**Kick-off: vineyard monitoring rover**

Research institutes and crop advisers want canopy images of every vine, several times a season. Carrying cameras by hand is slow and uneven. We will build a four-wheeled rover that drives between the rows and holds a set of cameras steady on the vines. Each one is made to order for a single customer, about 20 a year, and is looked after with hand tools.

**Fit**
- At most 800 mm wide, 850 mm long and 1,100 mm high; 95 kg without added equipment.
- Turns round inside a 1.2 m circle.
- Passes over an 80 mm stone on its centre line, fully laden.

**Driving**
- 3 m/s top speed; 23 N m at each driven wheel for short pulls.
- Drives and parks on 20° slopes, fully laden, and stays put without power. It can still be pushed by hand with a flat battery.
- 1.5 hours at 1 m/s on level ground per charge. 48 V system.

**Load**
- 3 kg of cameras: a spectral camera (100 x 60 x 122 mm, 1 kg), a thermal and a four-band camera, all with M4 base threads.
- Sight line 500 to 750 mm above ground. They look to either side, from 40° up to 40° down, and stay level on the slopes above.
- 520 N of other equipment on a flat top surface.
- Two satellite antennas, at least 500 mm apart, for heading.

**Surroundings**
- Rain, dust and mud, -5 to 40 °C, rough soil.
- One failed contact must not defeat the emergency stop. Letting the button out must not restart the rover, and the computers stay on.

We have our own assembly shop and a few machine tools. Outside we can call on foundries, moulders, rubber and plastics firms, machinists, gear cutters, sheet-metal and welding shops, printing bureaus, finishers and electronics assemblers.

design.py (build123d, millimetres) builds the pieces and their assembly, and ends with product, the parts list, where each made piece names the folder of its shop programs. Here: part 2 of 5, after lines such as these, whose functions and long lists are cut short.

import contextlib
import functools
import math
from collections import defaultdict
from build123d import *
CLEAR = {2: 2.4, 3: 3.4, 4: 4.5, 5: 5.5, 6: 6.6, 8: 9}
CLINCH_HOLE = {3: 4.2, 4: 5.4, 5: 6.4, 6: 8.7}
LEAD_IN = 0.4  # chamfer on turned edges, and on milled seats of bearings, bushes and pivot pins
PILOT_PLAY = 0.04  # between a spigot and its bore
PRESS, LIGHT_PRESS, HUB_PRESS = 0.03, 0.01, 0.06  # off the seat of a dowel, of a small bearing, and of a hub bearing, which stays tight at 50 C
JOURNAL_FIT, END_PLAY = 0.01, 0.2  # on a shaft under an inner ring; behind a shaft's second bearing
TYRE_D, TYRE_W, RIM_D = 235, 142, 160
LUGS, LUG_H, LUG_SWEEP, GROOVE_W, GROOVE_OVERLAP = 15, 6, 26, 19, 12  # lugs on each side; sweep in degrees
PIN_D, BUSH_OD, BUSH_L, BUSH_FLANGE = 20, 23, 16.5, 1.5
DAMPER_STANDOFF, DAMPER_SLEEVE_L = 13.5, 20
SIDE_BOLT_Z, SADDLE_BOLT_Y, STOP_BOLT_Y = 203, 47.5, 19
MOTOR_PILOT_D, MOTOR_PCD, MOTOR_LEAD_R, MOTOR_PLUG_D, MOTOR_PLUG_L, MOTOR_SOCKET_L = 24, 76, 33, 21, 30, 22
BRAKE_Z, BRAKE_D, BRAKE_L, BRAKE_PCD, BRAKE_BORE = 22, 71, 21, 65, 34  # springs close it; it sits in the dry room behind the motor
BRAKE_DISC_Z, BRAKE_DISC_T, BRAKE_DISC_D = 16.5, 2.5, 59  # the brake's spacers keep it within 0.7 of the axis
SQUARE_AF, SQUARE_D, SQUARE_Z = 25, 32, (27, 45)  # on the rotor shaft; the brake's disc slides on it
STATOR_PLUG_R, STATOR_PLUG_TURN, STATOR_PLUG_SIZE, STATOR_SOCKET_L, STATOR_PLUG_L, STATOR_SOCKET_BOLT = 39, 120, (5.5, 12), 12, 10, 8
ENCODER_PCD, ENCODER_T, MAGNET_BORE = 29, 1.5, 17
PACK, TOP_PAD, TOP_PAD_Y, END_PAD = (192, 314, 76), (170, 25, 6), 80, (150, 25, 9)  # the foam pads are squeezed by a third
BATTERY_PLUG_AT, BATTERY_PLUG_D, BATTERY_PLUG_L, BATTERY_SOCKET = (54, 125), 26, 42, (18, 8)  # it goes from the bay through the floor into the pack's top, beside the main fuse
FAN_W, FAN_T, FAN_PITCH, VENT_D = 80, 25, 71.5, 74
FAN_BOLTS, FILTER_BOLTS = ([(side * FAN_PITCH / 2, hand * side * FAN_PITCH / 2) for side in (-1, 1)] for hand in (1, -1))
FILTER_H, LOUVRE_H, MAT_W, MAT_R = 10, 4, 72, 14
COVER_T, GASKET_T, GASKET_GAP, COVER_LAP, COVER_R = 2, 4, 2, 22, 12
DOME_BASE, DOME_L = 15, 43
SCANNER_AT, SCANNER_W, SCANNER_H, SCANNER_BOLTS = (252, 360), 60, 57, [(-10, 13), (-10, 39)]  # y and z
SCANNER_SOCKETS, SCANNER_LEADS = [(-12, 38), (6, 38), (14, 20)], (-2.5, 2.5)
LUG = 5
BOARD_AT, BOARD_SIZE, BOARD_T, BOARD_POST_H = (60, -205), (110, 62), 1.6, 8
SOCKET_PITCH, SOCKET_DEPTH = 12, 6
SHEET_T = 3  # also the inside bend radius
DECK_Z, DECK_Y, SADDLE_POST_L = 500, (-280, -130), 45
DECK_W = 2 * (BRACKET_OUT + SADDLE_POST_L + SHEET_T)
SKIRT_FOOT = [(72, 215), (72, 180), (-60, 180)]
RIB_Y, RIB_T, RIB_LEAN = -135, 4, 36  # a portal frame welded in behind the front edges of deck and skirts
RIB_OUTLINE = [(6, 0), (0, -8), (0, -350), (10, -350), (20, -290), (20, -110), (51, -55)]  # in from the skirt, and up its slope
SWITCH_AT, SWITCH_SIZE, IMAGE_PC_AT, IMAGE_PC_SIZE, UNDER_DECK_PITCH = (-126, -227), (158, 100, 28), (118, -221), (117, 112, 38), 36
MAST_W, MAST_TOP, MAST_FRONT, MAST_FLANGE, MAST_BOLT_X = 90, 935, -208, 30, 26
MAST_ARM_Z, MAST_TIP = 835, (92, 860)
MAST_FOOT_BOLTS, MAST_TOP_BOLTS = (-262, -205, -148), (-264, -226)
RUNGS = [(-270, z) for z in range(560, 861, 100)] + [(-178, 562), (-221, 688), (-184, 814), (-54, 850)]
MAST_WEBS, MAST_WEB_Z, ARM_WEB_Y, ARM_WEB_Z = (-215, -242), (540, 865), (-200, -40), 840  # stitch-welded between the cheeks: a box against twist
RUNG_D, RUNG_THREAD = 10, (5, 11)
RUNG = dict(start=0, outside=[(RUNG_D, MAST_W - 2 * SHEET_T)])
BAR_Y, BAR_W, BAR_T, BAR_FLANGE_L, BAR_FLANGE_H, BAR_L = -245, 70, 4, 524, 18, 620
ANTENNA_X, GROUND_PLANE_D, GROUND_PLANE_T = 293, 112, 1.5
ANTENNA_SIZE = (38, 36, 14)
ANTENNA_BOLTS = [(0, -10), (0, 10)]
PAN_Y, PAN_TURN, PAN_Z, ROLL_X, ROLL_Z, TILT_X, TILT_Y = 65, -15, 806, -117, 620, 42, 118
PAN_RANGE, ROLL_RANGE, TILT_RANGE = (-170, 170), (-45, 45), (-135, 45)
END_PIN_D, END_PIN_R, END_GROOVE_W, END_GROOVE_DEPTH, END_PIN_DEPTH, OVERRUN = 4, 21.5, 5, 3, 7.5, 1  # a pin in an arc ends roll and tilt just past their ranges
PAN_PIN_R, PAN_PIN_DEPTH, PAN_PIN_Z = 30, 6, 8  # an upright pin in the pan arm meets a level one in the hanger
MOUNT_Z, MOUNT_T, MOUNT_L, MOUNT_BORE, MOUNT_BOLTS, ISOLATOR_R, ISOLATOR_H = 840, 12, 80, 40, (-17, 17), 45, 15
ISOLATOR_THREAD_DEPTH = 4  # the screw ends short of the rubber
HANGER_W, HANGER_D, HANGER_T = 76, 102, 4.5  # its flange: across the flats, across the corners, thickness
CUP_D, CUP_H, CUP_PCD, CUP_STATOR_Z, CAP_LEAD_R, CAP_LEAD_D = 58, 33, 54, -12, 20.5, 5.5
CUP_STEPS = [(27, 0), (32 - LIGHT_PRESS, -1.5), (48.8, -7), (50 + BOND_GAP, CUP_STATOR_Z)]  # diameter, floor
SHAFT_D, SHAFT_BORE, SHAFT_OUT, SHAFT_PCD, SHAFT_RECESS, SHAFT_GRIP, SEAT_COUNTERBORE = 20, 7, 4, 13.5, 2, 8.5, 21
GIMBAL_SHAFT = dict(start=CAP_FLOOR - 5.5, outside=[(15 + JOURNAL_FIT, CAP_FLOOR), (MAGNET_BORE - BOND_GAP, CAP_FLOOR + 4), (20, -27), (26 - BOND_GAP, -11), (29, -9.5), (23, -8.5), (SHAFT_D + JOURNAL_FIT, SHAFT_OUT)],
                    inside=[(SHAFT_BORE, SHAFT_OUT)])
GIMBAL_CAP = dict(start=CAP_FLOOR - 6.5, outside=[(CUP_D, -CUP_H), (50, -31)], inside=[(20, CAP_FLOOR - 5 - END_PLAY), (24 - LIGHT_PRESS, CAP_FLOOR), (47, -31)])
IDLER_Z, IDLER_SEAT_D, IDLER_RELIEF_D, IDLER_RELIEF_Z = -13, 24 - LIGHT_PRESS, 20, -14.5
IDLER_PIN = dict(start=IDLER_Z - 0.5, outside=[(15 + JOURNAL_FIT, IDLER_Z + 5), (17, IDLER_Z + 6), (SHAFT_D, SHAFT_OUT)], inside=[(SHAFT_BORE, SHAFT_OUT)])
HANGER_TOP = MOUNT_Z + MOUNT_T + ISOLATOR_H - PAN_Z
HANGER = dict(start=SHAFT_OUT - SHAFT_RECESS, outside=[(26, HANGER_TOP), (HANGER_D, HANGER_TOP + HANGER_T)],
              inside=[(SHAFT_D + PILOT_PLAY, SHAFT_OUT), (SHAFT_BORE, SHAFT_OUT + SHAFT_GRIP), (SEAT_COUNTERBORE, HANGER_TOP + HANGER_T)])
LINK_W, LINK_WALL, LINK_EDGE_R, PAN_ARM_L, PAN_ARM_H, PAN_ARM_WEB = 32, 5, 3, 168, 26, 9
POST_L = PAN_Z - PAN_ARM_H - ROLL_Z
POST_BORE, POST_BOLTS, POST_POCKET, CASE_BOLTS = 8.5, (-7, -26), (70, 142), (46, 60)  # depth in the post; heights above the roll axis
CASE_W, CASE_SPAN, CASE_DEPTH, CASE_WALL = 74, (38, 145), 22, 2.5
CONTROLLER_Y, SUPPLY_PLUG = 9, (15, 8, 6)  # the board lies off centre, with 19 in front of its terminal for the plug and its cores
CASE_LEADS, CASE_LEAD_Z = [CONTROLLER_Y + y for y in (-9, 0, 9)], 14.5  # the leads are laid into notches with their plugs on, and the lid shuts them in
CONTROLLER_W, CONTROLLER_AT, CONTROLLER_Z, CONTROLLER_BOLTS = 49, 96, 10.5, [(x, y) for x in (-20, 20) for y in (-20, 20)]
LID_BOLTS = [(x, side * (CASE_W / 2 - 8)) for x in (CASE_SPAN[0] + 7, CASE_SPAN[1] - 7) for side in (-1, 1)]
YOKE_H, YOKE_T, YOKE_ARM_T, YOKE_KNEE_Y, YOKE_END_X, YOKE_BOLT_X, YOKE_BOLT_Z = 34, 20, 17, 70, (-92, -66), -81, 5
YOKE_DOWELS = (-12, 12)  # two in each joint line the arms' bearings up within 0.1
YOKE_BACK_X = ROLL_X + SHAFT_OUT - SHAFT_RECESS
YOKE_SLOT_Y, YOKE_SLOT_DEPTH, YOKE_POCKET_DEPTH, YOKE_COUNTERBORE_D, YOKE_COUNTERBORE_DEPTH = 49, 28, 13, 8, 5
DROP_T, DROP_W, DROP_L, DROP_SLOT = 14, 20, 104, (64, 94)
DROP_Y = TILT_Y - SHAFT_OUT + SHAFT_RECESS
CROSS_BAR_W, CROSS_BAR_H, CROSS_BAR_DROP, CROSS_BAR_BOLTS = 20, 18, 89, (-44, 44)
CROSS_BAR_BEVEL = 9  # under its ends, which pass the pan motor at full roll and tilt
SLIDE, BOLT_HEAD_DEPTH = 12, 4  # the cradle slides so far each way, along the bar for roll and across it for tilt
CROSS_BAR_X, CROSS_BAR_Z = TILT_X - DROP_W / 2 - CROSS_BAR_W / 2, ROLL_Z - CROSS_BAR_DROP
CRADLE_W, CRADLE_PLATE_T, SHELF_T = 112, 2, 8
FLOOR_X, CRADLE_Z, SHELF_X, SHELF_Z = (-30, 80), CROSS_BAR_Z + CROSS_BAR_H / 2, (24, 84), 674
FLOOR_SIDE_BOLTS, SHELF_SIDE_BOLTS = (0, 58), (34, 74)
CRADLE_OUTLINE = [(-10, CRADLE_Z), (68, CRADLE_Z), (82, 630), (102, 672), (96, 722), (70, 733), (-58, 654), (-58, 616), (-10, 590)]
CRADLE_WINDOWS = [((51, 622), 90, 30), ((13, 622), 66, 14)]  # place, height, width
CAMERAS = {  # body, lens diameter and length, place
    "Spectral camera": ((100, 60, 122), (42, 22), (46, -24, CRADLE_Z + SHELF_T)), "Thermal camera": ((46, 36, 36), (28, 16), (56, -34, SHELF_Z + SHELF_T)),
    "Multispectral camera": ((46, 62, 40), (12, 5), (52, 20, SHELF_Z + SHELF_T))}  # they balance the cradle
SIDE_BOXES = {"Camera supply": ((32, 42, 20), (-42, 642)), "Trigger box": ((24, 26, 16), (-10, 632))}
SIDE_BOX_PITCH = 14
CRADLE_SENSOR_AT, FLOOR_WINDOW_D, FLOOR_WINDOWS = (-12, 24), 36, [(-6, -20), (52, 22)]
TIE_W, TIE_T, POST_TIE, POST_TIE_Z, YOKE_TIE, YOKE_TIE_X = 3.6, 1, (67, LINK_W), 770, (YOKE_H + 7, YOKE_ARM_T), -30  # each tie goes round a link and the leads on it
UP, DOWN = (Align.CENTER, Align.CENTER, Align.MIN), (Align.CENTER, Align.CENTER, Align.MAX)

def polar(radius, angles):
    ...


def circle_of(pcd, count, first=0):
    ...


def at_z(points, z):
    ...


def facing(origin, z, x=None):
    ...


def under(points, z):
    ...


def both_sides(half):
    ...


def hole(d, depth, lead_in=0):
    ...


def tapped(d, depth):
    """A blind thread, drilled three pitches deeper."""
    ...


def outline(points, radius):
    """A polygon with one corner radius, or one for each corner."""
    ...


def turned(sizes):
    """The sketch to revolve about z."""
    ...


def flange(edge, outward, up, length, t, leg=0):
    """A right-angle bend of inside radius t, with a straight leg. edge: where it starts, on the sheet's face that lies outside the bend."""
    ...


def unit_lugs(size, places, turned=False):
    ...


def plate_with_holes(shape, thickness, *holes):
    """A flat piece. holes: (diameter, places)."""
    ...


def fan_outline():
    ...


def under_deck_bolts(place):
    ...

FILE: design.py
def make_saddle():
    t, (y0, y1), drop = SHEET_T, DECK_Y, DECK_Z - SHEET_T
    skirt = [(y0, -t), (y1, -t)] + [(y, z - drop) for y, z in SKIRT_FOOT]
    with BuildPart() as saddle:
        with Locations((0, (y0 + y1) / 2)):
            Box(DECK_W - 4 * t, y1 - y0, t, align=UP)
        for side in (-1, 1):
            flange((side * (DECK_W / 2 - 2 * t), (y0 + y1) / 2, t), (side, 0, 0), (0, 0, -1), y1 - y0, t)
            with BuildSketch(Plane.YZ.offset(side * (DECK_W - t) / 2)):
                add(outline(skirt, [0, 0, 20, 10, 15]))
                with Locations(*[(end * SADDLE_BOLT_Y, SIDE_BOLT_Z - drop) for end in (-1, 1)]):
                    Circle(CLEAR[8] / 2, mode=Mode.SUBTRACT)
            extrude(amount=t / 2, both=True)
        with Locations(*[(side * MAST_BOLT_X, y, t) for side in (-1, 1) for y in MAST_FOOT_BOLTS]):
            hole(CLEAR[6], t)
        with Locations(*at_z(under_deck_bolts(SWITCH_AT) + under_deck_bolts(IMAGE_PC_AT), t)):
            hole(CLEAR[3], t)
    return saddle.part


def make_saddle_rib():
    radii = [0, 0, 0, 4, 100, 40, 30]
    return plate_with_holes(outline(both_sides([(DECK_W / 2 - SHEET_T - x, y) for x, y in RIB_OUTLINE]), radii + radii[::-1]), RIB_T)


def make_mast_web():
    return plate_with_holes(Rectangle(MAST_W - 2 * SHEET_T, MAST_WEB_Z[1] - MAST_WEB_Z[0]), SHEET_T)


def make_arm_web():
    return plate_with_holes(Rectangle(MAST_W - 2 * SHEET_T, ARM_WEB_Y[1] - ARM_WEB_Y[0]), SHEET_T)


def make_left_cheek():
    """x along the rover, y its height, z inward."""
    t, (y0, y1) = SHEET_T, DECK_Y
    low, high, top_end = DECK_Z + 2 * t, MAST_TOP - 2 * t, BAR_Y + BAR_W / 2
    corners = [(y0, low), (y1, low), (y1, 533), (MAST_FRONT, 617), (MAST_FRONT, 778), (y1 - 5, MAST_ARM_Z), (MAST_TIP[0], MAST_ARM_Z), MAST_TIP, (top_end, high), (y0, high)]
    with BuildPart() as cheek:
        with BuildSketch():
            add(outline(corners, [0, 0, 10, 30, 40, 15, 6, 6, 0, 0]))
            with Locations(*RUNGS, *[(PAN_Y + y, MOUNT_Z + MOUNT_T / 2) for y in MOUNT_BOLTS]):
                Circle(CLEAR[5] / 2, mode=Mode.SUBTRACT)
        extrude(amount=t)
        flange(((y0 + y1) / 2, low, 0), (0, -1, 0), (0, 0, 1), y1 - y0, t, MAST_FLANGE)
        flange(((y0 + top_end) / 2, high, 0), (0, 1, 0), (0, 0, 1), top_end - y0, t, MAST_FLANGE)
        for d, z, way, places in ((6, DECK_Z, -1, MAST_FOOT_BOLTS), (5, MAST_TOP, 1, MAST_TOP_BOLTS)):
            with Locations(*[facing((y, z, MAST_W / 2 - MAST_BOLT_X), (0, way, 0)) for y in places]):
                hole(CLINCH_HOLE[d], t)
    return cheek.part


def make_right_cheek():
    with BuildPart() as cheek:
        add(make_left_cheek().mirror(Plane.YZ))
    return cheek.part


def make_mast_rung():
    with BuildPart() as rung:
        revolve(turned(RUNG))
        with Locations((0, 0, RUNG["outside"][0][1]), *under([(0, 0)], 0)):
            tapped(*RUNG_THREAD)
    return rung.part


def make_antenna_bar():
    t, half = BAR_T, [(BAR_FLANGE_L / 2, -BAR_W / 2), (BAR_L / 2, -20), (BAR_L / 2, 20), (BAR_FLANGE_L / 2, BAR_W / 2)]
    with BuildPart() as bar:
        extrude(outline(both_sides(half), [0, 6, 6, 6, 6, 6, 6, 0]), amount=t)
        flange((0, -BAR_W / 2, t), (0, -1, 0), (0, 0, -1), BAR_FLANGE_L, t, BAR_FLANGE_H)
        with Locations(*[(side * MAST_BOLT_X, y - BAR_Y, t) for side in (-1, 1) for y in MAST_TOP_BOLTS]):
            hole(CLEAR[5], t)
        with Locations(*[(side * (ANTENNA_X + x), y, t) for side in (-1, 1) for x, y in ANTENNA_BOLTS]):
            hole(CLEAR[3], t)
    return bar.part


def make_ground_plane():
    return plate_with_holes(Circle(GROUND_PLANE_D / 2), GROUND_PLANE_T, (CLEAR[3], ANTENNA_BOLTS))


# ---- Gimbal
def side_threads(half_width, places, z, d, depth):
    """Threads in both y faces of a plate."""
    with Locations(*[facing((x, side * half_width, z), (0, side, 0)) for x in places for side in (-1, 1)]):
        tapped(d, depth)


def make_gimbal_mount():
    width = MAST_W - 2 * SHEET_T
    with BuildPart() as mount:
        with BuildSketch():
            RectangleRounded(MOUNT_L, width, 4)
            Circle(MOUNT_BORE / 2, mode=Mode.SUBTRACT)
            with Locations(*circle_of(2 * ISOLATOR_R, 4, 45)):
                Circle(2, mode=Mode.SUBTRACT)
        extrude(amount=MOUNT_T)
        side_threads(width / 2, MOUNT_BOLTS, MOUNT_T / 2, 5, 11)
    return mount.part


def make_gimbal_hanger():
    with BuildPart() as hanger:
        revolve(turned(HANGER))
        Box(HANGER_W, HANGER_W, 2 * HANGER_TOP, align=UP, mode=Mode.INTERSECT)
        with Locations(*under(circle_of(SHAFT_PCD, 4, 45 + PAN_TURN), SHAFT_OUT)):
            hole(CLEAR[3], SHAFT_GRIP)
        with Locations(Rot(0, 0, PAN_TURN) * facing((PAN_PIN_R, 0, PAN_PIN_Z), (1, 0, 0))):
            hole(END_PIN_D - PRESS, PAN_PIN_R)
        with Locations(*under(circle_of(2 * ISOLATOR_R, 4, 45), HANGER_TOP)):
            hole(CLEAR[4], HANGER_T)
    return hanger.part


def flanged_shaft(sizes):
    with BuildPart() as shaft:
        revolve(turned(sizes))
        with Locations(*at_z(circle_of(SHAFT_PCD, 4, 45), SHAFT_OUT)):
            tapped(3, 8.5)
    return shaft.part


def make_gimbal_shaft():
    return flanged_shaft(GIMBAL_SHAFT)


def make_idler_pin():
    return flanged_shaft(IDLER_PIN)


def make_gimbal_cap():
    with BuildPart() as cap:
        revolve(turned(GIMBAL_CAP))
        for d, depth, points in ((CLEAR[2], -CUP_H - GIMBAL_CAP["start"], circle_of(CUP_PCD, 4, 45)), (2, 10, circle_of(ENCODER_PCD, 2, 90)), (CAP_LEAD_D, 10, [(CAP_LEAD_R, 0)])):
            with Locations(*under(points, GIMBAL_CAP["start"])):
                hole(d, depth)
    return cap.part


def motor_link(length, width, depth, end_r):
    """A beam along +x from a motor's cup; the output face is z = 0."""
    with BuildSketch(mode=Mode.PRIVATE) as plan:
        Circle(CUP_D / 2)
        Rectangle(length, width, align=(Align.MIN, Align.CENTER))
        fillet([v for v in plan.vertices() if 0 < v.X < CUP_D / 2], 12)
        if end_r:
            fillet(plan.vertices().group_by(Axis.X)[-1], end_r)
    extrude(plan.sketch, amount=-depth)
    Cylinder(CUP_D / 2, CUP_H, align=DOWN)


def motor_cup():
    """Seats for the output bearing and the stator, and the cap's threads."""
    for (d, floor), mouth in zip(CUP_STEPS, [z for _, z in CUP_STEPS[1:]] + [-CUP_H]):
        with Locations(*under([(0, 0)], mouth)):
            hole(d, floor - mouth, LEAD_IN * (d in (CUP_STEPS[1][0], CUP_STEPS[3][0])))
    with Locations(*under(circle_of(CUP_PCD, 4, 45), -CUP_H)):
        tapped(2, 6.5)


def end_arc(pin_angle, turns):
    """Three points along the groove in a motor's output face."""
    return polar(END_PIN_R, (pin_angle + turns[0] - OVERRUN, pin_angle + sum(turns) / 2, pin_angle + turns[1] + OVERRUN))


ROLL_ARC, TILT_ARC = end_arc(90, ROLL_RANGE), end_arc(90, TILT_RANGE)


def end_groove(arc):
    with BuildSketch(mode=Mode.PRIVATE) as groove:
        SlotArc(Edge.make_three_point_arc(*arc), END_GROOVE_W)
    extrude(groove.sketch, amount=END_GROOVE_DEPTH, dir=(0, 0, -1), mode=Mode.SUBTRACT)


def dowel_hole(d, depth):
    hole(d - PRESS, depth + 1)
    hole(d - 0.2, depth + 3)


def shaft_seat(thickness):
    """Takes the end of a gimbal shaft on the face at z = 0, with its screws from behind."""
    with BuildPart(mode=Mode.PRIVATE) as room:
        Cylinder((SHAFT_D + PILOT_PLAY) / 2, SHAFT_RECESS, align=DOWN)
        Cylinder(SHAFT_BORE / 2, thickness, align=DOWN)
        with Locations(*circle_of(SHAFT_PCD, 4, 45)):
            Cylinder(CLEAR[3] / 2, thickness, align=DOWN)
        with Locations((0, 0, -SHAFT_RECESS - SHAFT_GRIP)):
            Cylinder(SEAT_COUNTERBORE / 2, thickness - SHAFT_RECESS - SHAFT_GRIP, align=DOWN)
    return room.part


def pocket(x0, x1, width, z0, z1):
    with BuildSketch(Plane.XY.offset(z0), mode=Mode.PRIVATE) as plan:
        with Locations(((x0 + x1) / 2, 0)):
            RectangleRounded(x1 - x0, width, min(5.5, width / 2 - 0.01))
    extrude(plan.sketch, amount=z1 - z0, mode=Mode.SUBTRACT)


def make_pan_arm():
    with BuildPart() as arm:
        motor_link(PAN_ARM_L, LINK_W, PAN_ARM_H, 8)
        fillet(arm.faces().sort_by(Axis.Z)[-1].edges(), LINK_EDGE_R)
        motor_cup()
        with Locations((PAN_PIN_R, 0, 0)):
            dowel_hole(END_PIN_D, PAN_PIN_DEPTH)
        pocket(CUP_D / 2 + 7, PAN_ARM_L - LINK_WALL, LINK_W - 2 * LINK_WALL, -PAN_ARM_H, -PAN_ARM_WEB)  # cable channel
        with BuildSketch():  # the post slides here to balance the pan axis
            with Locations((-ROLL_X + CUP_H / 2, 0)):
                SlotOverall(42, CLEAR[5])
        extrude(amount=-PAN_ARM_WEB, mode=Mode.SUBTRACT)
    return arm.part


def make_gimbal_post():
    with BuildPart() as post:
        motor_link(POST_L, LINK_W, CUP_H, 0)
        fillet([e for e in post.faces().sort_by(Axis.Z)[-1].edges() if e.center().X < POST_L - 1], LINK_EDGE_R)
        motor_cup()
        end_groove(ROLL_ARC)
        pocket(*POST_POCKET, LINK_W - 2 * LINK_WALL, -CUP_H, -LINK_WALL)
        with Locations(*[facing((POST_L, 0, z), (1, 0, 0)) for z in POST_BOLTS]):
            tapped(5, 11)
        with Locations(facing((POST_L, 0, -CUP_H / 2), (1, 0, 0))):  # cable way
            hole(POST_BORE, POST_L - POST_POCKET[1] + 1)
        with Locations(*under([(x, 0) for x in CASE_BOLTS], -CUP_H)):
            tapped(3, 7)
    return post.part


def make_yoke_bar():
    """The back of the yoke, drawn as it lies, with z = 0 on the roll axis."""
    back, front = YOKE_BACK_X, YOKE_BACK_X + YOKE_T
    half = [(YOKE_KNEE_Y + 6, back), (TILT_Y, YOKE_END_X[0]), (TILT_Y, YOKE_END_X[1]), (YOKE_KNEE_Y, front)]
    with BuildPart() as bar:
        with BuildSketch(Plane.XY.offset(-YOKE_H / 2)):
            add(outline([(x, y) for y, x in both_sides(half)], [40, 0, 0, 25, 25, 0, 0, 40]))
        extrude(amount=YOKE_H)
        fillet([e for e in bar.faces().sort_by(Axis.Z)[-1].edges() if abs(e.center().Y) < TILT_Y - 1], LINK_EDGE_R)
        with BuildSketch(Plane.XY.offset(-YOKE_H / 2)):
            with Locations(*[((back + front) / 2, side * YOKE_SLOT_Y) for side in (-1, 1)]):
                SlotOverall(44, 13, rotation=90)
        extrude(amount=YOKE_SLOT_DEPTH, mode=Mode.SUBTRACT)
        add(facing((back, 0, 0), (-1, 0, 0), (0, 0, 1)) * shaft_seat(YOKE_T), mode=Mode.SUBTRACT)
        with Locations(facing((back, -END_PIN_R, 0), (-1, 0, 0))):
            dowel_hole(END_PIN_D, END_PIN_DEPTH)
        for z in (-YOKE_BOLT_Z, YOKE_BOLT_Z):
            side_threads(TILT_Y, [YOKE_BOLT_X], z, 4, 10)
        with Locations(*[facing((YOKE_BOLT_X, side * TILT_Y, z), (0, side, 0)) for side in (-1, 1) for z in YOKE_DOWELS]):
            hole(4 + PILOT_PLAY / 2, 8)
    return bar.part


def yoke_arm_end():
    """Screws and dowels that fix an arm to the yoke bar, and the pocket beside them."""
    x = TILT_X - YOKE_BOLT_X
    with Locations(*under([(x, side * YOKE_BOLT_Z) for side in (-1, 1)], -YOKE_ARM_T)):
        hole(CLEAR[4], YOKE_ARM_T)
        hole(YOKE_COUNTERBORE_D, YOKE_COUNTERBORE_DEPTH)
    with Locations(*[(x, y) for y in YOKE_DOWELS]):
        dowel_hole(4, 6)
    pocket(36, x - 20, YOKE_H - 2 * LINK_WALL, -YOKE_POCKET_DEPTH, 0)


def make_tilt_arm():
    with BuildPart() as arm:
        motor_link(TILT_X - YOKE_END_X[0], YOKE_H, YOKE_ARM_T, 4)
        motor_cup()
        end_groove(TILT_ARC)
        yoke_arm_end()
    return arm.part


def make_idler_arm():
    length = TILT_X - YOKE_END_X[0]
    with BuildPart() as arm:
        with BuildSketch() as plan:
            Circle(YOKE_H / 2)
            Rectangle(length, YOKE_H, align=(Align.MIN, Align.CENTER))
            fillet(plan.vertices().group_by(Axis.X)[-1], 4)
        extrude(amount=-YOKE_ARM_T)
        fillet(arm.faces().sort_by(Axis.Z)[0].edges(), LINK_EDGE_R)
        hole(IDLER_SEAT_D, -IDLER_Z, LEAD_IN)
        hole(IDLER_RELIEF_D, -IDLER_RELIEF_Z)
        yoke_arm_end()
    return arm.part


def make_drop_arm():
    """Hangs along +x from the tilt axis; its outer face is z = 0."""
    with BuildPart() as arm:
        with BuildSketch() as plan:
            Circle(16)
            Rectangle(DROP_L, DROP_W, align=(Align.MIN, Align.CENTER))
            fillet([v for v in plan.vertices() if 0 < v.X < 16], 10)
            fillet(plan.vertices().group_by(Axis.X)[-1], 2)
        extrude(amount=-DROP_T)
        add(shaft_seat(DROP_T), mode=Mode.SUBTRACT)
        with Locations((END_PIN_R, 0, 0)):
            hole(END_PIN_D - PRESS, DROP_T)
        with BuildSketch(Plane.XZ):  # the cross bar slides up and down under the knobs
            with Locations((sum(DROP_SLOT) / 2, -DROP_T / 2)):
                SlotCenterToCenter(DROP_SLOT[1] - DROP_SLOT[0], CLEAR[5])
        extrude(amount=DROP_W / 2, both=True, mode=Mode.SUBTRACT)
    return arm.part


def make_cross_bar():
    with BuildPart() as bar:
        Box(CROSS_BAR_W, 2 * DROP_Y, CROSS_BAR_H)
        chamfer(bar.edges().filter_by(Axis.X).group_by(Axis.Z)[0], CROSS_BAR_BEVEL)
        with Locations(*[facing((CROSS_BAR_W / 2, side * (DROP_Y - DROP_T / 2), 0), (1, 0, 0)) for side in (-1, 1)]):
            hole(5, CROSS_BAR_W)
        with BuildSketch():
            with Locations(*[(0, y) for y in CROSS_BAR_BOLTS]):
                SlotCenterToCenter(2 * SLIDE, CLEAR[5], rotation=90)
        extrude(amount=CROSS_BAR_H / 2, both=True, mode=Mode.SUBTRACT)
    return bar.part

def camera_bolts(name):
    (_, width, _), _, (x, y, _) = CAMERAS[name]
    return [(x, y + side * (width / 2 - 10)) for side in (-1, 1)]


def cradle_plate(span, side_bolts, *holes):
    with BuildPart() as plate:
        with BuildSketch():
            with Locations((sum(span) / 2, 0)):
                RectangleRounded(span[1] - span[0], CRADLE_W, 4)
            for d, points in holes:
                with Locations(*points):
                    Circle(d / 2, mode=Mode.SUBTRACT)
        extrude(amount=SHELF_T)
        side_threads(CRADLE_W / 2, side_bolts, SHELF_T / 2, 3, 8)
    return plate.part


def make_camera_plate():
    with BuildPart() as plate:
        add(cradle_plate(FLOOR_X, FLOOR_SIDE_BOLTS, (CLEAR[4], camera_bolts("Spectral camera")), (4, unit_lugs((20, 20), [CRADLE_SENSOR_AT])), (FLOOR_WINDOW_D, FLOOR_WINDOWS)))
        for width, length, depth in ((CLEAR[5], 2 * SLIDE, SHELF_T), (8.2, 2 * SLIDE + 2, BOLT_HEAD_DEPTH)):  # the wider slot keeps a bolt's head from turning
            with BuildSketch(Plane.XY.offset(SHELF_T)):
                with Locations(*[(CROSS_BAR_X, y) for y in CROSS_BAR_BOLTS]):
                    SlotCenterToCenter(length, width)
            extrude(amount=-depth, mode=Mode.SUBTRACT)
    return plate.part


def make_camera_shelf():
    return cradle_plate(SHELF_X, SHELF_SIDE_BOLTS, (CLEAR[4], camera_bolts("Thermal camera") + camera_bolts("Multispectral camera")))


def side_box_bolts(name):
    x, z = SIDE_BOXES[name][1]
    return [(x, z + side * SIDE_BOX_PITCH / 2) for side in (-1, 1)]


def cradle_side_bolts():
    return [(x, CRADLE_Z + SHELF_T / 2) for x in FLOOR_SIDE_BOLTS] + [(x, SHELF_Z + SHELF_T / 2) for x in SHELF_SIDE_BOLTS]


def make_cradle_side():
    with BuildSketch() as side:
        add(outline(CRADLE_OUTLINE, 5))
        for centre, height, width in CRADLE_WINDOWS:
            with Locations(centre):
                SlotOverall(height, width, rotation=90, mode=Mode.SUBTRACT)
        add(outline([(20, 685), (50, 685), (50, 704)], 3), mode=Mode.SUBTRACT)
    return plate_with_holes(side.sketch, CRADLE_PLATE_T, (CLEAR[3], cradle_side_bolts() + [p for name in SIDE_BOXES for p in side_box_bolts(name)]))


def case_outline(inset=0):
    return outline([(x, y * (CASE_W / 2 - inset)) for x, y in ((CASE_SPAN[0] + inset, -1), (CASE_SPAN[1] - inset, -1), (CASE_SPAN[1] - inset, 1), (CASE_SPAN[0] + inset, 1))], 7 - inset)


def case_notches():
    """Place and width: below for the roll and tilt motors and the sensor, at the side for the supply."""
    return [(facing((CASE_SPAN[0], y, CASE_LEAD_Z), (-1, 0, 0), (0, 0, 1)), 4.4) for y in CASE_LEADS] + [(facing((CONTROLLER_AT, -CASE_W / 2, CASE_LEAD_Z), (0, -1, 0), (0, 0, 1)), 5.4)]


def make_controller_case():
    """Lies on the back of the post: x up the post, z away from it."""
    height = CASE_DEPTH - CASE_WALL
    with BuildPart() as case:
        extrude(case_outline(), amount=height)
        extrude(case_outline(CASE_WALL).moved(Pos(0, 0, CASE_WALL)), amount=height, mode=Mode.SUBTRACT)
        for points, d, top in (([(CONTROLLER_AT + x, CONTROLLER_Y + y) for x, y in CONTROLLER_BOLTS], 7, CONTROLLER_Z), (LID_BOLTS, 12, height)):
            with Locations(*points):
                Cylinder(d / 2, top, align=UP)
            with Locations(*at_z(points, top)):
                hole(2.2, min(top - 1, 10))
        with Locations(*[(x, 0, CASE_WALL) for x in CASE_BOLTS]):
            hole(CLEAR[3], CASE_WALL)
        with Locations((POST_POCKET[1] - 12, 0, CASE_WALL)):  # leads from the post
            hole(16, CASE_WALL)
        for notch, d in case_notches():
            with Locations(notch):
                hole(d, CASE_WALL)
                Box(height, d, CASE_WALL, align=(Align.MIN, Align.CENTER, Align.MAX), mode=Mode.SUBTRACT)
    return case.part


def make_controller_lid():
    with BuildPart() as lid:
        extrude(case_outline(), amount=CASE_WALL)
        chamfer(lid.faces().sort_by(Axis.Z)[-1].edges(), 1.2)
        with Locations(*at_z(LID_BOLTS, CASE_WALL)):
            hole(CLEAR[3], CASE_WALL)
        for notch, d in case_notches():  # tongues that hold the leads down
            with Locations(Pos(0, 0, -CASE_LEAD_Z) * notch):
                Box(CASE_DEPTH - CASE_WALL - CASE_LEAD_Z - d / 2, d - 0.6, CASE_WALL, align=(Align.MAX, Align.CENTER, Align.MAX))
    return lid.part


# ---- Bought parts
SCREW_HEADS = {"ISO4762": {2: (3.8, 2, 1.5), 3: (5.5, 3, 2.5), 4: (7, 4, 3), 5: (8.5, 5, 4), 6: (10, 6, 5), 8: (13, 8, 6)},
               "ISO7380": {3: (5.7, 1.65, 2), 4: (7.6, 2.2, 2.5), 5: (9.5, 2.75, 3), 6: (10.5, 3.3, 4)}}  # across, high, key
CLINCH_NUTS = {3: (6.3, 1.5), 4: (7.9, 2), 5: (8.7, 2), 6: (11, 4)}
BEARINGS = {"6901": (12, 24, 6), "6002": (15, 32, 9), "6802": (15, 24, 5), "6804": (20, 32, 7), "61820": (100, 125, 13)}
BALL_TRACK = 0.7
DAMPER_TUBE, DAMPER_ROD, DAMPER_SHANK, DAMPER_EYE_D = 154, 75, 34, 12
DAMPER_D, DAMPER_BORE, DAMPER_ROD_D, SPRING_BOX = 24, 20.4, 10, (20, 120)  # sized round its 20 mm disc springs
BUMP_STOP_D, REBOUND_STOP_D, BUMP_STOP_L, PISTON_T = 22, 18, 12, 4  # polyurethane springs that join in at 4.6 degrees of rise and of droop
PANEL_NUT_H = 5


def stepped(start, outside, inside=(), key=0):
    """A round part; key: a hexagon socket in its top."""
    with BuildPart() as part:
        revolve(turned(dict(start=start, outside=outside, inside=inside)))
        if key:
            with BuildSketch(Plane.XY.offset(outside[-1][1])):
                RegularPolygon(key / 2, 6, major_radius=False)
            extrude(amount=-0.6 * key, mode=Mode.SUBTRACT)
    return part.part


def make_ring(bore, od, width):
    with BuildPart() as ring:
        Cylinder(od / 2, width, align=UP)
        Cylinder(bore / 2, width, align=UP, mode=Mode.SUBTRACT)
    return ring.part


def make_screw(standard, d, length):
    across, high, key = SCREW_HEADS[standard][d]
    with BuildPart() as screw:
        Cylinder(d / 2, length, align=DOWN)
        chamfer(screw.faces().sort_by(Axis.Z)[0].edges(), 0.1 * d)
        Cylinder(across / 2, high, align=UP)
        fillet(screw.faces().sort_by(Axis.Z)[-1].edges(), 0.85 * high if standard == "ISO7380" else 0.1 * d)
        with BuildSketch(Plane.XY.offset(high)):
            RegularPolygon(key / 2, 6, major_radius=False)
        extrude(amount=-0.55 * high, mode=Mode.SUBTRACT)
    return screw.part


def make_hexagon_screw(d, length, across, high):
    with BuildPart() as screw:
        Cylinder(d / 2, length, align=DOWN)
        chamfer(screw.faces().sort_by(Axis.Z)[0].edges(), 0.1 * d)
        with BuildSketch():
            RegularPolygon(across / 2, 6, major_radius=False)
        extrude(amount=high)
    return screw.part


def make_tapping_screw(length):
    return stepped(-length, [(2.9, 0), (5.5, 2.2)], key=2)


def make_shoulder_screw(length):
    return stepped(-length - 11, [(6, -length), (7.97, 0), (13, 5.5)], key=4)


def make_knob(length):
    with BuildPart() as knob:
        add(stepped(-length, [(5, 0), (10, 4), (16, 14)]))
        with Locations(*at_z(circle_of(18.4, 10), 14)):
            hole(4, 10)
    return knob.part


def make_nut(d, across, height):
    with BuildPart() as nut:
        with BuildSketch():
            RegularPolygon(across / 2, 6, major_radius=False)
            Circle(d / 2, mode=Mode.SUBTRACT)
        extrude(amount=height)
    return nut.part


def make_lock_nut():
    with BuildPart() as nut:
        add([make_nut(4, 7, 3.2), make_ring(4, 6.4, 5)])
    return nut.part


def make_blind_nut():
    with BuildPart() as nut:
        add(stepped(-0.9, [(CLINCH_HOLE[4] + PRESS, 0), (8, 2.1), (6, 10.3)]))
        with Locations(*under([(0, 0)], -0.9)):
            hole(4, 8)
    return nut.part


def make_pad(size):
    with BuildPart() as pad:
        Box(*size, align=UP)
    return pad.part


def make_clinch_nut(d):
    across, height = CLINCH_NUTS[d]
    with BuildPart() as nut:
        Cylinder(across / 2, height, align=UP)
        Cylinder(CLINCH_HOLE[d] / 2, 0.9, align=DOWN)
        Cylinder(d / 2, 20, mode=Mode.SUBTRACT)
    return nut.part


def make_insert(d):
    with BuildPart() as insert:
        Cylinder((d + 1) / 2, 4, align=DOWN)
        hole(d, 4)
    return insert.part


def make_standoff(d, across, length, stud):
    with BuildPart() as post:
        with BuildSketch():
            RegularPolygon(across / 2, 6, major_radius=False)
        extrude(amount=length)
        Cylinder(d / 2, stud, align=DOWN)
        with Locations((0, 0, length)):
            hole(d, min(length - 1, 12))
    return post.part


def make_dowel(d, length):
    return stepped(0, [(d, length)])


def make_bearing_ring(size, outer, track=0):
    """track: the depth of the balls' groove, drawn only where nothing else locates a ring"""
    bore, od, width = BEARINGS[size]
    race = bore + 0.32 * (od - bore) + 0.5 * outer
    with BuildPart() as ring:
        add(stepped(0, [(od, width)], [(race, width)]) if outer else stepped(0, [(race, width)], [(bore, width)]))
        if track:
            with Locations((0, 0, width / 3)):
                add(make_ring(race - 2 * track, race + 1, width / 3), mode=Mode.ADD if outer else Mode.SUBTRACT)
    return ring.part


def make_pivot_bush():
    return stepped(BUSH_FLANGE - BUSH_L, [(BUSH_OD + PRESS, 0), (30, BUSH_FLANGE)], [(PIN_D + 0.03, BUSH_FLANGE)])


def make_hub_seal():
    with BuildPart() as seal:
        with BuildSketch(Plane.XZ):
            Polygon((65, 0), (65, 12), (63, 12), (63, 2.5), (58.5, 2.5), (58.5, 10), (56.5, 10), (55, 8), (56.5, 4), (56.5, 2), (55.2, 0.5), (56.5, 0), align=None)
        revolve()
    return seal.part


def make_brake():
    """Coil, armature and end plate, with the disc's room between the last two."""
    with BuildPart() as brake:
        add(stepped(0, [(BRAKE_D, BRAKE_DISC_Z - 2.5), (BRAKE_D - 1, BRAKE_DISC_Z)], [(BRAKE_BORE, BRAKE_DISC_Z)]))
        with Locations(*circle_of(BRAKE_PCD, 3)):
            Cylinder(2.3, BRAKE_L, align=UP)
        add(stepped(BRAKE_DISC_Z + BRAKE_DISC_T, [(BRAKE_D, BRAKE_L)], [(BRAKE_BORE, BRAKE_L)]))
        with Locations(*at_z(circle_of(BRAKE_PCD, 3), BRAKE_L)):
            hole(3.2, BRAKE_L)
    return brake.part


def make_brake_disc():
    with BuildPart() as disc:
        with BuildSketch():
            Circle(BRAKE_DISC_D / 2)
            RectangleRounded(SQUARE_AF + 0.1, SQUARE_AF + 0.1, 2, mode=Mode.SUBTRACT)
        extrude(amount=BRAKE_DISC_T)
        chamfer(disc.faces().sort_by(Axis.Z)[-1].inner_wires()[0].edges(), 0.6)
    return disc.part


def make_stator_socket():
    """Its keyed mouth faces -y."""
    width, height = STATOR_PLUG_SIZE
    with BuildPart() as socket:
        Box(width, STATOR_SOCKET_L, height, align=(Align.CENTER, Align.MIN, Align.MIN))
        add(make_stator_plug(0), mode=Mode.SUBTRACT)
        with Locations((0, STATOR_SOCKET_BOLT, height)):
            hole(2.2, height)
    return socket.part


def make_stator_plug(tight=PRESS):
    width, height = STATOR_PLUG_SIZE
    with BuildPart() as plug:
        Box(width, STATOR_PLUG_L, height, align=(Align.CENTER, Align.MAX, Align.MIN))
        with BuildSketch(Plane.XZ) as nose:
            with Locations((0, height / 2)):
                Rectangle(width - 2 + tight, height - 2 + tight)
            chamfer(nose.vertices().group_by(Axis.Y)[-1], 1)
        extrude(amount=-5)
    return plug.part


def make_motor_socket():
    with BuildPart() as socket:
        add([make_nut(12, 18, 5), stepped(-8, [(16, 0.5), (17, MOTOR_SOCKET_L)])])
    return socket.part


def make_o_ring(bore):
    with BuildPart() as ring:
        Torus(bore / 2 + 0.75, 0.75)
    return ring.part


def make_cable_gland():
    with BuildPart() as gland:
        add(make_nut(9, 19, 3.5))
        add(stepped(-8, [(16, 0.5), (15.2, 5.5), (21.2, 20), (17, 25)], [(9, 25)]))
    return gland.part


def make_sealing_grommet():
    with BuildPart() as grommet:
        add(stepped(-2, [(16, 0), (14, COVER_T), (19, COVER_T + 2)]))
        with Locations(*[(x, 0) for x in SCANNER_LEADS]):
            Cylinder(2, 20, mode=Mode.SUBTRACT)
    return grommet.part


def make_cable_clip():
    with BuildPart() as clip:
        Box(25, 25, 1.5, align=UP)
        Box(10, 10, 22, align=UP)
        with BuildSketch(Plane.XZ):
            with Locations((0, 11)):
                SlotOverall(18, 5.4, rotation=90)
        extrude(amount=5, both=True, mode=Mode.SUBTRACT)
    return clip.part


def make_cable_tie(length, width):
    with BuildPart() as tie:
        with BuildSketch():
            with Locations((length / 2, 0)):
                RectangleRounded(length + 2 * TIE_T, width + 2 * TIE_T, TIE_T)
                Rectangle(length, width, mode=Mode.SUBTRACT)
        extrude(amount=TIE_W / 2, both=True)
        with Locations((length + 2.5, 0)):
            Box(5, 6, 6)
    return tie.part


def make_stator(od, stack, winding, rim, gap, bore):
    with BuildPart() as stator:
        add(make_ring(gap, od, stack))
        with PolarLocations(gap / 2, 18):  # slot mouths
            Box(2.4, 1.2, stack, align=UP, mode=Mode.SUBTRACT)
    return stator.part


def make_windings(od, stack, winding, rim, gap, bore):
    outer, inner = od / 2 - rim, gap / 2 + 1.3
    with BuildPart() as windings:
        with Locations((0, 0, -winding), (0, 0, stack)):
            add(stepped(0, [(2 * outer, winding)], [(2 * inner, winding)]))
        with Locations((0, 0, -winding), (0, 0, stack + winding)):
            with PolarLocations((outer + inner) / 2, 18):  # between the coils
                Box(outer - inner + 2, 1, 1.5 * winding, mode=Mode.SUBTRACT)
    return windings.part


def make_rotor(od, stack, winding, rim, gap, bore):
    with BuildPart() as rotor:
        with Locations((0, 0, -1)):
            add(stepped(0, [(gap - 1.2, stack + 2)], [(bore, stack + 2)]))
            with PolarLocations(gap / 2 - 0.6, 20):  # between the magnets
                Box(4, 0.5, stack + 2, align=UP, mode=Mode.SUBTRACT)
    return rotor.part


def make_encoder_board():
    return plate_with_holes(Circle(17.5), ENCODER_T, (19, [(0, 0)]), (2.2, circle_of(ENCODER_PCD, 2, 90)))


def make_tyre():
    """About z; the chevrons point the way that it rolls."""
    half, crown, bead = TYRE_W / 2, TYRE_D / 2, RIM_D / 2

    def section(radius, wall):
        with BuildSketch(Plane.XZ, mode=Mode.PRIVATE) as shape:
            with BuildLine():
                Polyline(*[(r, -z) for r, z in wall[::-1]], *wall)
                ThreePointArc(wall[-1], (radius, 0), (wall[-1][0], -wall[-1][1]))
            make_face()
        return shape.sketch
    lean = math.tan(math.radians(LUG_SWEEP))
    carcass = section(crown - LUG_H, [(bead, half - 3), (bead + 3.5, half - 3), (90, half), (crown - LUG_H - 12, half - 2.5), (crown - LUG_H - 7, half - 9)])
    tread = section(crown, [(bead + 8, half - 10), (94, half - 1.5), (crown - 12, half - 1.5), (crown - 7, half - 6)])
    with BuildPart() as tyre:
        revolve(tread)
        for side in (-1, 1):
            path = [(0, -side * GROOVE_OVERLAP, 0.2 * GROOVE_W), (-lean * GROOVE_OVERLAP, 0, 0.36 * GROOVE_W), (-lean * (half + GROOVE_OVERLAP), side * half, 0.6 * GROOVE_W)]
            groove = outline([(y + 20 - w, z) for y, z, w in path] + [(y + 20 + w, z) for y, z, w in path[::-1]], 0)
            with BuildSketch(*[Plane(Rot(0, 0, 360 * (k + side / 4) / LUGS) * Plane.YZ.offset(92).location) for k in range(LUGS)]):
                add(groove)
            extrude(amount=30, mode=Mode.SUBTRACT)
        revolve(carcass)
        add(make_tyre_insert(), mode=Mode.SUBTRACT)
    return tyre.part


def make_tyre_insert():
    with BuildPart() as foam:
        with BuildSketch(Plane.XZ):
            add(outline([(RIM_D / 2, -56), (98, -56), (106, 0), (98, 56), (RIM_D / 2, 56)], [0, 4, 200, 4, 0]))
        revolve()
    return foam.part


def damper_eye():
    Sphere(9.5)
    Box(20, 20, 2 * (DAMPER_SLEEVE_L - DAMPER_STANDOFF - END_PLAY), mode=Mode.INTERSECT)


def make_damper_sleeve(boss=0):
    """Its screw, of class 10.9, clamps it to the bracket or the arm's boss with 18 kN, and the eye turns on it."""
    with BuildPart() as sleeve:
        add([make_ring(8.2, 19, 2 * DAMPER_STANDOFF - DAMPER_SLEEVE_L - boss), make_ring(8.2, DAMPER_EYE_D - PILOT_PLAY, DAMPER_SLEEVE_L - boss)])
    return sleeve.part


def make_damper_tube():
    """Along +x from its eye: the spring box, then the damper's bore."""
    with BuildPart() as tube:
        damper_eye()
        add(stepped(5, [(11, SPRING_BOX[0]), (DAMPER_D, DAMPER_TUBE)], [(0, SPRING_BOX[1]), (DAMPER_BORE, DAMPER_TUBE - 7.5), (DAMPER_ROD_D + 0.1, DAMPER_TUBE)]).rotate(Axis.Y, 90))
        Cylinder(DAMPER_EYE_D / 2, 40, mode=Mode.SUBTRACT)
    return tube.part


def make_damper_rod():
    with BuildPart() as rod:
        damper_eye()
        add(stepped(-DAMPER_ROD, [(DAMPER_BORE - 0.1, PISTON_T - DAMPER_ROD), (DAMPER_ROD_D, -DAMPER_SHANK), (DAMPER_D, 3 - DAMPER_SHANK), (12, -5)]).rotate(Axis.Y, 90))
        add(facing((10 - DAMPER_SHANK, 0, 0), (1, 0, 0), (0, 1, 0)) * make_nut(DAMPER_ROD_D, 17, 5))  # it locks the eye, which is screwed on to set the ride height
        Cylinder(DAMPER_EYE_D / 2, 40, mode=Mode.SUBTRACT)
    return rod.part


def make_battery():
    with BuildPart() as pack:
        Box(*PACK, align=UP)
        fillet(pack.edges().filter_by(Axis.Y), 3)
        with Locations((*BATTERY_PLUG_AT, PACK[2])):
            hole(*BATTERY_SOCKET)
    return pack.part


def unit_sockets(width, length, height):
    """One column on a narrow unit, else a row at each end."""
    row = lambda count: [SOCKET_PITCH * (k - (count - 1) / 2) for k in range(count)]
    if width < 28:
        return [(0, y) for y in row(max((length - 8) // SOCKET_PITCH, 1))]
    return [(x, end * (length / 2 - 8)) for end in (-1, 1) for x in row(min(width // 14, 6))]


def make_unit(width, length, height, fins=0):
    """A cased unit with a screw lug at each end and keyed sockets in its top."""
    with BuildPart() as unit:
        Box(width, length, height, align=UP)
        fillet(unit.edges().filter_by(Axis.Z), 2)
        extrude(outline(both_sides([(min(width, 24) / 2 - 1, side * (length / 2 + 2 * LUG)) for side in (-1, 1)]), 4), amount=2)
        with Locations(*at_z(unit_lugs((width, length), [(0, 0)]), 2)):
            hole(CLEAR[4], 2)
        if fins:
            with Locations((0, 0, height)), GridLocations(0, (length - 44) / fins, 1, fins):
                Box(width, (length - 44) / fins / 2, 5, align=DOWN, mode=Mode.SUBTRACT)
        with BuildSketch(Plane.XY.offset(height)):
            with Locations(*unit_sockets(width, length, height)):
                Polygon((-4.5, -4.5), (4.5, -4.5), (4.5, 2.5), (2.5, 4.5), (-4.5, 4.5), align=None)
        extrude(amount=-SOCKET_DEPTH, mode=Mode.SUBTRACT)
    return unit.part


def make_fan():
    with BuildPart() as fan:
        add(plate_with_holes(fan_outline(), FAN_T, (76.4, [(0, 0)]), (CLEAR[4], FAN_BOLTS + FILTER_BOLTS)))
        Cylinder(17.5, FAN_T - 1, align=UP)
        with PolarLocations(28, 4):
            Box(22, 3, 3, align=UP)
        with Locations((0, 0, 14)):
            with PolarLocations(26, 7):
                Box(21, 1.2, 18, rotation=(40, 0, 0))
    return fan.part


def make_air_filter():
    """Louvres below, and the mat's room above them."""
    with BuildPart() as guard:
        extrude(fan_outline(), amount=FILTER_H)
        with BuildSketch():
            RectangleRounded(MAT_W, MAT_W, MAT_R)
        extrude(amount=FILTER_H, mode=Mode.SUBTRACT)
        with BuildSketch(Plane.YZ):
            with GridLocations(6, 0, 11, 1):
                Polygon((-2.5, 0), (-1, 0), (2.5, LOUVRE_H), (1, LOUVRE_H), align=None)
        extrude(amount=MAT_W / 2, both=True)
        with Locations(*at_z(FILTER_BOLTS + FAN_BOLTS, FILTER_H)):
            hole(CLEAR[4], FILTER_H)
    return guard.part


def make_filter_mat():
    with BuildPart() as mat:
        with BuildSketch():
            RectangleRounded(MAT_W, MAT_W, MAT_R)
        extrude(amount=FILTER_H - LOUVRE_H)
    return mat.part


EMERGENCY_STOP_D = 22  # threaded body in the hole
EMERGENCY_STOP_COLLAR = 29.5  # collar diameter
EMERGENCY_STOP_COLLAR_H = 11  # collar height
EMERGENCY_STOP_HEAD = 30  # mushroom head diameter
EMERGENCY_STOP_HEAD_H = 19  # head height
EMERGENCY_STOP_RISE = 39  # head's top above the panel, without a key
EMERGENCY_STOP_TRAVEL = 5  # travel to the latch
EMERGENCY_STOP_KEY_D = 0  # lock barrel in the head, 0 for twist release
EMERGENCY_STOP_PANEL = 2  # panel thickness that it is drawn for
EMERGENCY_STOP_MAX_PANEL = 5  # thickest panel
EMERGENCY_STOP_NUT = 29  # fixing ring diameter
EMERGENCY_STOP_NUT_H = 6  # fixing ring height
EMERGENCY_STOP_DEEP = 47  # depth behind the panel's front, without solder tabs
EMERGENCY_STOP_BLOCK_W = 10  # width of one contact block
EMERGENCY_STOP_BLOCK_L = 38  # length of the contact blocks
EMERGENCY_STOP_BLOCKS = 2  # contact blocks side by side
EMERGENCY_STOP_SCREW = 5.5  # head of a terminal screw, turned from behind (0: solder tabs)
EMERGENCY_STOP_TERM_W = 0  # solder tab's width (0: screw terminals)
EMERGENCY_STOP_TERM_T = 0  # solder tab's thickness
EMERGENCY_STOP_TERM_L = 0  # solder tab's length


def make_emergency_stop_body():
    with BuildPart() as body:
        Cylinder(EMERGENCY_STOP_COLLAR / 2, EMERGENCY_STOP_COLLAR_H, align=(Align.CENTER, Align.CENTER, Align.MIN))
        fillet(body.edges().group_by(Axis.Z)[-1], 1.2)
        Cylinder(EMERGENCY_STOP_D / 2, EMERGENCY_STOP_MAX_PANEL + EMERGENCY_STOP_NUT_H + 2, rotation=(180, 0, 0), align=(Align.CENTER, Align.CENTER, Align.MIN))
        with Locations((0, 0, EMERGENCY_STOP_COLLAR_H)):
            Cylinder(0.41 * EMERGENCY_STOP_D + 0.15, 2 * EMERGENCY_STOP_TRAVEL + 2, mode=Mode.SUBTRACT)  # the head's stem slides here
    return body.part


def make_emergency_stop_head():
    with BuildPart() as head:
        with Locations((0, 0, EMERGENCY_STOP_RISE - EMERGENCY_STOP_HEAD_H / 2)):
            Cylinder(EMERGENCY_STOP_HEAD / 2, EMERGENCY_STOP_HEAD_H)
        fillet(head.edges().group_by(Axis.Z)[-1], 0.5 * EMERGENCY_STOP_HEAD_H)
        fillet(head.edges().group_by(Axis.Z)[0], 1.5)
        with Locations((0, 0, EMERGENCY_STOP_COLLAR_H - 0.8)):
            Cylinder(0.41 * EMERGENCY_STOP_D, EMERGENCY_STOP_RISE - EMERGENCY_STOP_COLLAR_H - 2, align=(Align.CENTER, Align.CENTER, Align.MIN))
        if EMERGENCY_STOP_KEY_D:
            with Locations((0, 0, EMERGENCY_STOP_RISE - 1)):
                Cylinder(EMERGENCY_STOP_KEY_D / 2, 5, align=(Align.CENTER, Align.CENTER, Align.MIN))
            with Locations((0, 0, EMERGENCY_STOP_RISE + 4)):
                Box(2, 0.55 * EMERGENCY_STOP_KEY_D, 6, mode=Mode.SUBTRACT)  # keyway
        else:
            with BuildSketch(Plane.XY.offset(EMERGENCY_STOP_RISE)):  # arrows that show the way to turn
                for a in (0, 120, 240):
                    SlotArc(CenterArc((0, 0), 0.19 * EMERGENCY_STOP_HEAD, a, 60), 0.035 * EMERGENCY_STOP_HEAD)
                    with Locations(Location((0.19 * EMERGENCY_STOP_HEAD * math.cos(math.radians(a)), 0.19 * EMERGENCY_STOP_HEAD * math.sin(math.radians(a)), 0), (0, 0, a + 30))):
                        RegularPolygon(0.07 * EMERGENCY_STOP_HEAD, 3)
            extrude(amount=-0.7, mode=Mode.SUBTRACT)
    return head.part


def make_emergency_stop_nut():
    with BuildPart() as nut:
        with Locations((0, 0, -EMERGENCY_STOP_PANEL - EMERGENCY_STOP_NUT_H / 2)):
            Cylinder(EMERGENCY_STOP_NUT / 2, EMERGENCY_STOP_NUT_H)
            with PolarLocations(EMERGENCY_STOP_NUT / 2, 12):
                Cylinder(0.05 * EMERGENCY_STOP_NUT, EMERGENCY_STOP_NUT_H, mode=Mode.SUBTRACT)
            Cylinder(EMERGENCY_STOP_D / 2, EMERGENCY_STOP_NUT_H, mode=Mode.SUBTRACT)
    return nut.part


def make_emergency_stop_contacts():
    top = -EMERGENCY_STOP_MAX_PANEL - EMERGENCY_STOP_NUT_H - 2
    with BuildPart() as contacts:
        with Locations((0, 0, top - 3)):
            Box(EMERGENCY_STOP_COLLAR, EMERGENCY_STOP_COLLAR, 6)  # coupling on the body's end
        fillet(contacts.edges().filter_by(Axis.Z), 2)
        with Locations((0, 0, (top - 6 - EMERGENCY_STOP_DEEP) / 2)):
            with GridLocations(EMERGENCY_STOP_BLOCK_W, 0, EMERGENCY_STOP_BLOCKS, 1):
                Box(EMERGENCY_STOP_BLOCK_W - 0.3, EMERGENCY_STOP_BLOCK_L, EMERGENCY_STOP_DEEP + top - 6)
        if EMERGENCY_STOP_SCREW:
            with GridLocations(EMERGENCY_STOP_BLOCK_W, EMERGENCY_STOP_BLOCK_L, EMERGENCY_STOP_BLOCKS, 2):
                with Locations((0, 0, 8 - EMERGENCY_STOP_DEEP)):
                    Box(4.5, 12, 4.5, mode=Mode.SUBTRACT)  # the wire goes in at the block's end
            with GridLocations(EMERGENCY_STOP_BLOCK_W, EMERGENCY_STOP_BLOCK_L - 10, EMERGENCY_STOP_BLOCKS, 2):
                with Locations((0, 0, -EMERGENCY_STOP_DEEP)):
                    Cylinder(EMERGENCY_STOP_SCREW / 2 + 0.5, 6, mode=Mode.SUBTRACT)
                with Locations((0, 0, 2.2 - EMERGENCY_STOP_DEEP)):
                    Cylinder(EMERGENCY_STOP_SCREW / 2, 2.4)  # terminal screw, sunk
                with Locations((0, 0, 1 - EMERGENCY_STOP_DEEP)):
                    Box(EMERGENCY_STOP_SCREW, 1, 1.6, mode=Mode.SUBTRACT)
        else:
            with Locations((0, 0, -EMERGENCY_STOP_DEEP - EMERGENCY_STOP_TERM_L / 2)):
                with GridLocations(EMERGENCY_STOP_BLOCK_W, EMERGENCY_STOP_BLOCK_L - 1.6 * EMERGENCY_STOP_TERM_W, EMERGENCY_STOP_BLOCKS, 2):
                    Box(EMERGENCY_STOP_TERM_W, EMERGENCY_STOP_TERM_T, EMERGENCY_STOP_TERM_L)
    return contacts.part


def make_switch_body():
    return stepped(-24, [(22, 0), (29.5, 11)], [(0, 2), (17, 9), (14, 11)])


def make_contact_block():
    with BuildPart() as block:
        with Locations((0, 0, -9)):
            Box(30, 38, 36, align=DOWN)
            hole(22 - PRESS, 15)
    return block.part


def make_switch_knob():
    with BuildPart() as knob:
        add(stepped(2.1, [(16.9, 8.9), (13.9, 11.2), (26, 17)]))
        with Locations((0, 0, 17)):
            Box(8, 24, 14, align=UP)
        fillet(knob.faces().sort_by(Axis.Z)[-1].edges(), 2)
    return knob.part


def make_key_switch():
    with BuildPart() as switch:
        add(stepped(-28, [(16, 0), (19, 3), (13, 5)]))
        with Locations((0, 0, 5)):
            Box(1.5, 7, 12, align=DOWN, mode=Mode.SUBTRACT)
    return switch.part


def make_data_socket():
    with BuildPart() as socket:
        add(stepped(-24, [(22, 0), (28, 3), (23, 12)]))
        with Locations((0, 0, 12)):
            Box(12, 9, 10, align=DOWN, mode=Mode.SUBTRACT)
    return socket.part


def make_network_plug():
    with BuildPart() as plug:
        with Locations((0, 0, -10)):
            Box(12 + PRESS, 9 + PRESS, 20, align=UP)
        add(stepped(10, [(8, 22)]))
    return plug.part


def make_dome():
    with BuildPart() as dome:
        with BuildSketch(Plane.XZ):
            with BuildLine():
                Polyline((3, DOME_L), (0, DOME_L), (0, DOME_BASE), (15, DOME_BASE))
                RadiusArc((15, DOME_BASE), (3, DOME_L), -44)
            make_face()
        revolve()
    return dome.part


def make_wireless_antenna():
    with BuildPart() as antenna:
        add(stepped(-10, [(6, 0), (12, 20)]))
        with Locations((0, 0, 20)):
            Sphere(6.5)
            add(stepped(0, [(12, 90), (10, 115), (7, 168)]).rotate(Axis.X, -90))
    return antenna.part


def make_scanner():
    """Looks along +y through the round window in its front."""
    with BuildPart() as scanner:
        Box(SCANNER_W, SCANNER_W, SCANNER_H, align=UP)
        fillet(scanner.edges().filter_by(Axis.Y), 6)
        with Locations((0, SCANNER_W / 2, 38)):
            Box(SCANNER_W, 56, 26, mode=Mode.SUBTRACT)
        with Locations((0, 3, 25)):
            Cone(24, 26.5, 26, align=UP)
        for x, z in SCANNER_SOCKETS:
            with Locations(facing((x, -SCANNER_W / 2, z), (0, -1, 0))):
                Cylinder(6, 8, align=UP)
        with Locations(*[facing((side * SCANNER_W / 2, y, z), (side, 0, 0)) for y, z in SCANNER_BOLTS for side in (-1, 1)]):
            hole(3, 8)
    return scanner.part


def make_under_deck_unit(size, ports, buttons=()):
    """Hangs from z = 0; its network sockets face the rear."""
    with BuildPart() as unit:
        Box(*size, align=DOWN)
        fillet(unit.edges().filter_by(Axis.Y), 2)
        with Locations(*under_deck_bolts((0, 0))):
            hole(3, 7)
        with Locations(*[(x, -size[1] / 2, -16) for x in ports]):
            Box(12, 20, 9, mode=Mode.SUBTRACT)
        for x in buttons:  # a sunk power button in its bezel
            with Locations(facing((x, -size[1] / 2 - 1.5, -16), (0, -1, 0))):
                Cylinder(6.5, 1.5, align=DOWN)
                hole(9, 2.5, LEAD_IN)
    return unit.part


def make_satellite_antenna():
    with BuildPart() as antenna:
        Box(*ANTENNA_SIZE, align=UP)
        fillet(antenna.edges().filter_by(Axis.Z), 14)
        fillet(antenna.faces().sort_by(Axis.Z)[-1].edges(), 4)
        with Locations(*under(ANTENNA_BOLTS, 0)):
            hole(3, 8)
    return antenna.part


def make_isolator():
    return stepped(-10, [(4, 0), (15, ISOLATOR_H)], [(0, ISOLATOR_H - ISOLATOR_THREAD_DEPTH), (4, ISOLATOR_H)])


def make_controller():
    with BuildPart() as board:
        add(plate_with_holes(outline(both_sides([(CONTROLLER_W / 2, side * CONTROLLER_W / 2) for side in (-1, 1)]), 3), BOARD_T, (3.2, CONTROLLER_BOLTS)))
        with Locations((0, 0, BOARD_T)):
            Box(10, 10, 1.5, align=UP)
            with GridLocations(38, 9, 2, 3):  # motor, encoder and sensor sockets, open toward the edges
                Box(5, 8, 6, align=UP)
            with Locations((0, 4 - CONTROLLER_W / 2)):  # terminal for supply and CAN
                Box(*SUPPLY_PLUG, align=UP)
            with Locations((0, -CONTROLLER_W / 2)):
                add(make_supply_plug(0), mode=Mode.SUBTRACT)
    return board.part


def make_supply_plug(tight=PRESS):
    """Its nose points along +y."""
    width, length, height = SUPPLY_PLUG
    with BuildPart() as plug:
        Box(width, length, height, align=(Align.CENTER, Align.MAX, Align.MIN))
        with Locations((0, 0, height / 2)):
            Box(width - 2 + tight, 5, height - 2 + tight, align=(Align.CENTER, Align.MIN, Align.CENTER))
        with Locations((0, -length / 2, height)), GridLocations(3.5, 0, 4, 1):  # over the clamping screws
            hole(2.4, 1)
    return plug.part


def make_camera(name):
    (length, width, height), (lens_d, lens_l), (x, y, _) = CAMERAS[name]
    with BuildPart() as camera:
        Box(length, width, height, align=UP)
        fillet(camera.edges().filter_by(Axis.X), 4)
        lenses = [(0, height / 2)] if lens_d > 20 else [(k * 14, height / 2) for k in (-1.5, -0.5, 0.5, 1.5)]
        with Locations(*[facing((length / 2, u, v), (1, 0, 0)) for u, v in lenses]):
            add(stepped(0, [(0.8 * lens_d, 0.3 * lens_l), (lens_d, lens_l)], [(0, lens_l - 2), (0.8 * lens_d, lens_l)]))
        with Locations(*[facing((-length / 2, u, height * 0.7), (-1, 0, 0)) for u in (-9, 9)]):  # sockets
            Cylinder(6, 12, align=UP)
        with Locations(*under([(u - x, v - y) for u, v in camera_bolts(name)], 0)):
            hole(4, 8)
    return camera.part


def camera_socket(name, side):
    (length, _, height), _, (x, y, z) = CAMERAS[name]
    return Vector(x - length / 2 - 12, y + 9 * side, z + 0.7 * height)


def make_side_box(name):
    with BuildPart() as box:
        Box(*SIDE_BOXES[name][0], align=UP)
        fillet(box.edges().filter_by(Axis.Z), 3)
        with Locations(*under([(0, side * SIDE_BOX_PITCH / 2) for side in (-1, 1)], 0)):
            hole(3, 8)
    return box.part


# ---- Placing: where each copy stands, what it moves with, and when it goes in
PLACES, BODIES, JOINS, ORDER = defaultdict(list), defaultdict(list, chassis=[]), [], []
open_steps = [ORDER]
X, Y, Z = Vector(1, 0, 0), Vector(0, 1, 0), Vector(0, 0, 1)


def z_of(place):
    return Plane(place).z_dir


def place(piece, places, body="chassis"):
    places = places if isinstance(places, list) else [places]
    names = [f"{piece}-{len(PLACES[piece]) + k + 1}" for k in range(len(places))]
    PLACES[piece] += places
    BODIES[body] += names
    return names


def step(names, way, travel, **words):
    open_steps[-1].append({"put": names, **(words or {"from": [round(v, 6) for v in way], "travel": travel})})


def put(piece, places, body="chassis", way=1, travel=60, join=None):
    """way: 1 or -1 along each copy's own z, or a direction. join: (copy, kind)."""
    places = places if isinstance(places, list) else [places]
    names, ways = place(piece, places, body), defaultdict(list)
    for name, where in zip(names, places):
        ways[tuple(round(v, 6) + 0 for v in (way if isinstance(way, Vector) else z_of(where) * way))].append(name)
    for direction, together in ways.items():
        step(together, direction, travel)
    if join:
        JOINS.extend([name, *join] for name in names)
    return names[0] if len(names) == 1 else names


@contextlib.contextmanager
def group(name, way, travel, **words):
    """What is put in here is built aside first."""
    open_steps.append([])
    yield
    steps = open_steps.pop()
    open_steps[-1].append({"group": name, "steps": steps})
    step(["@" + name], way, travel, **words)
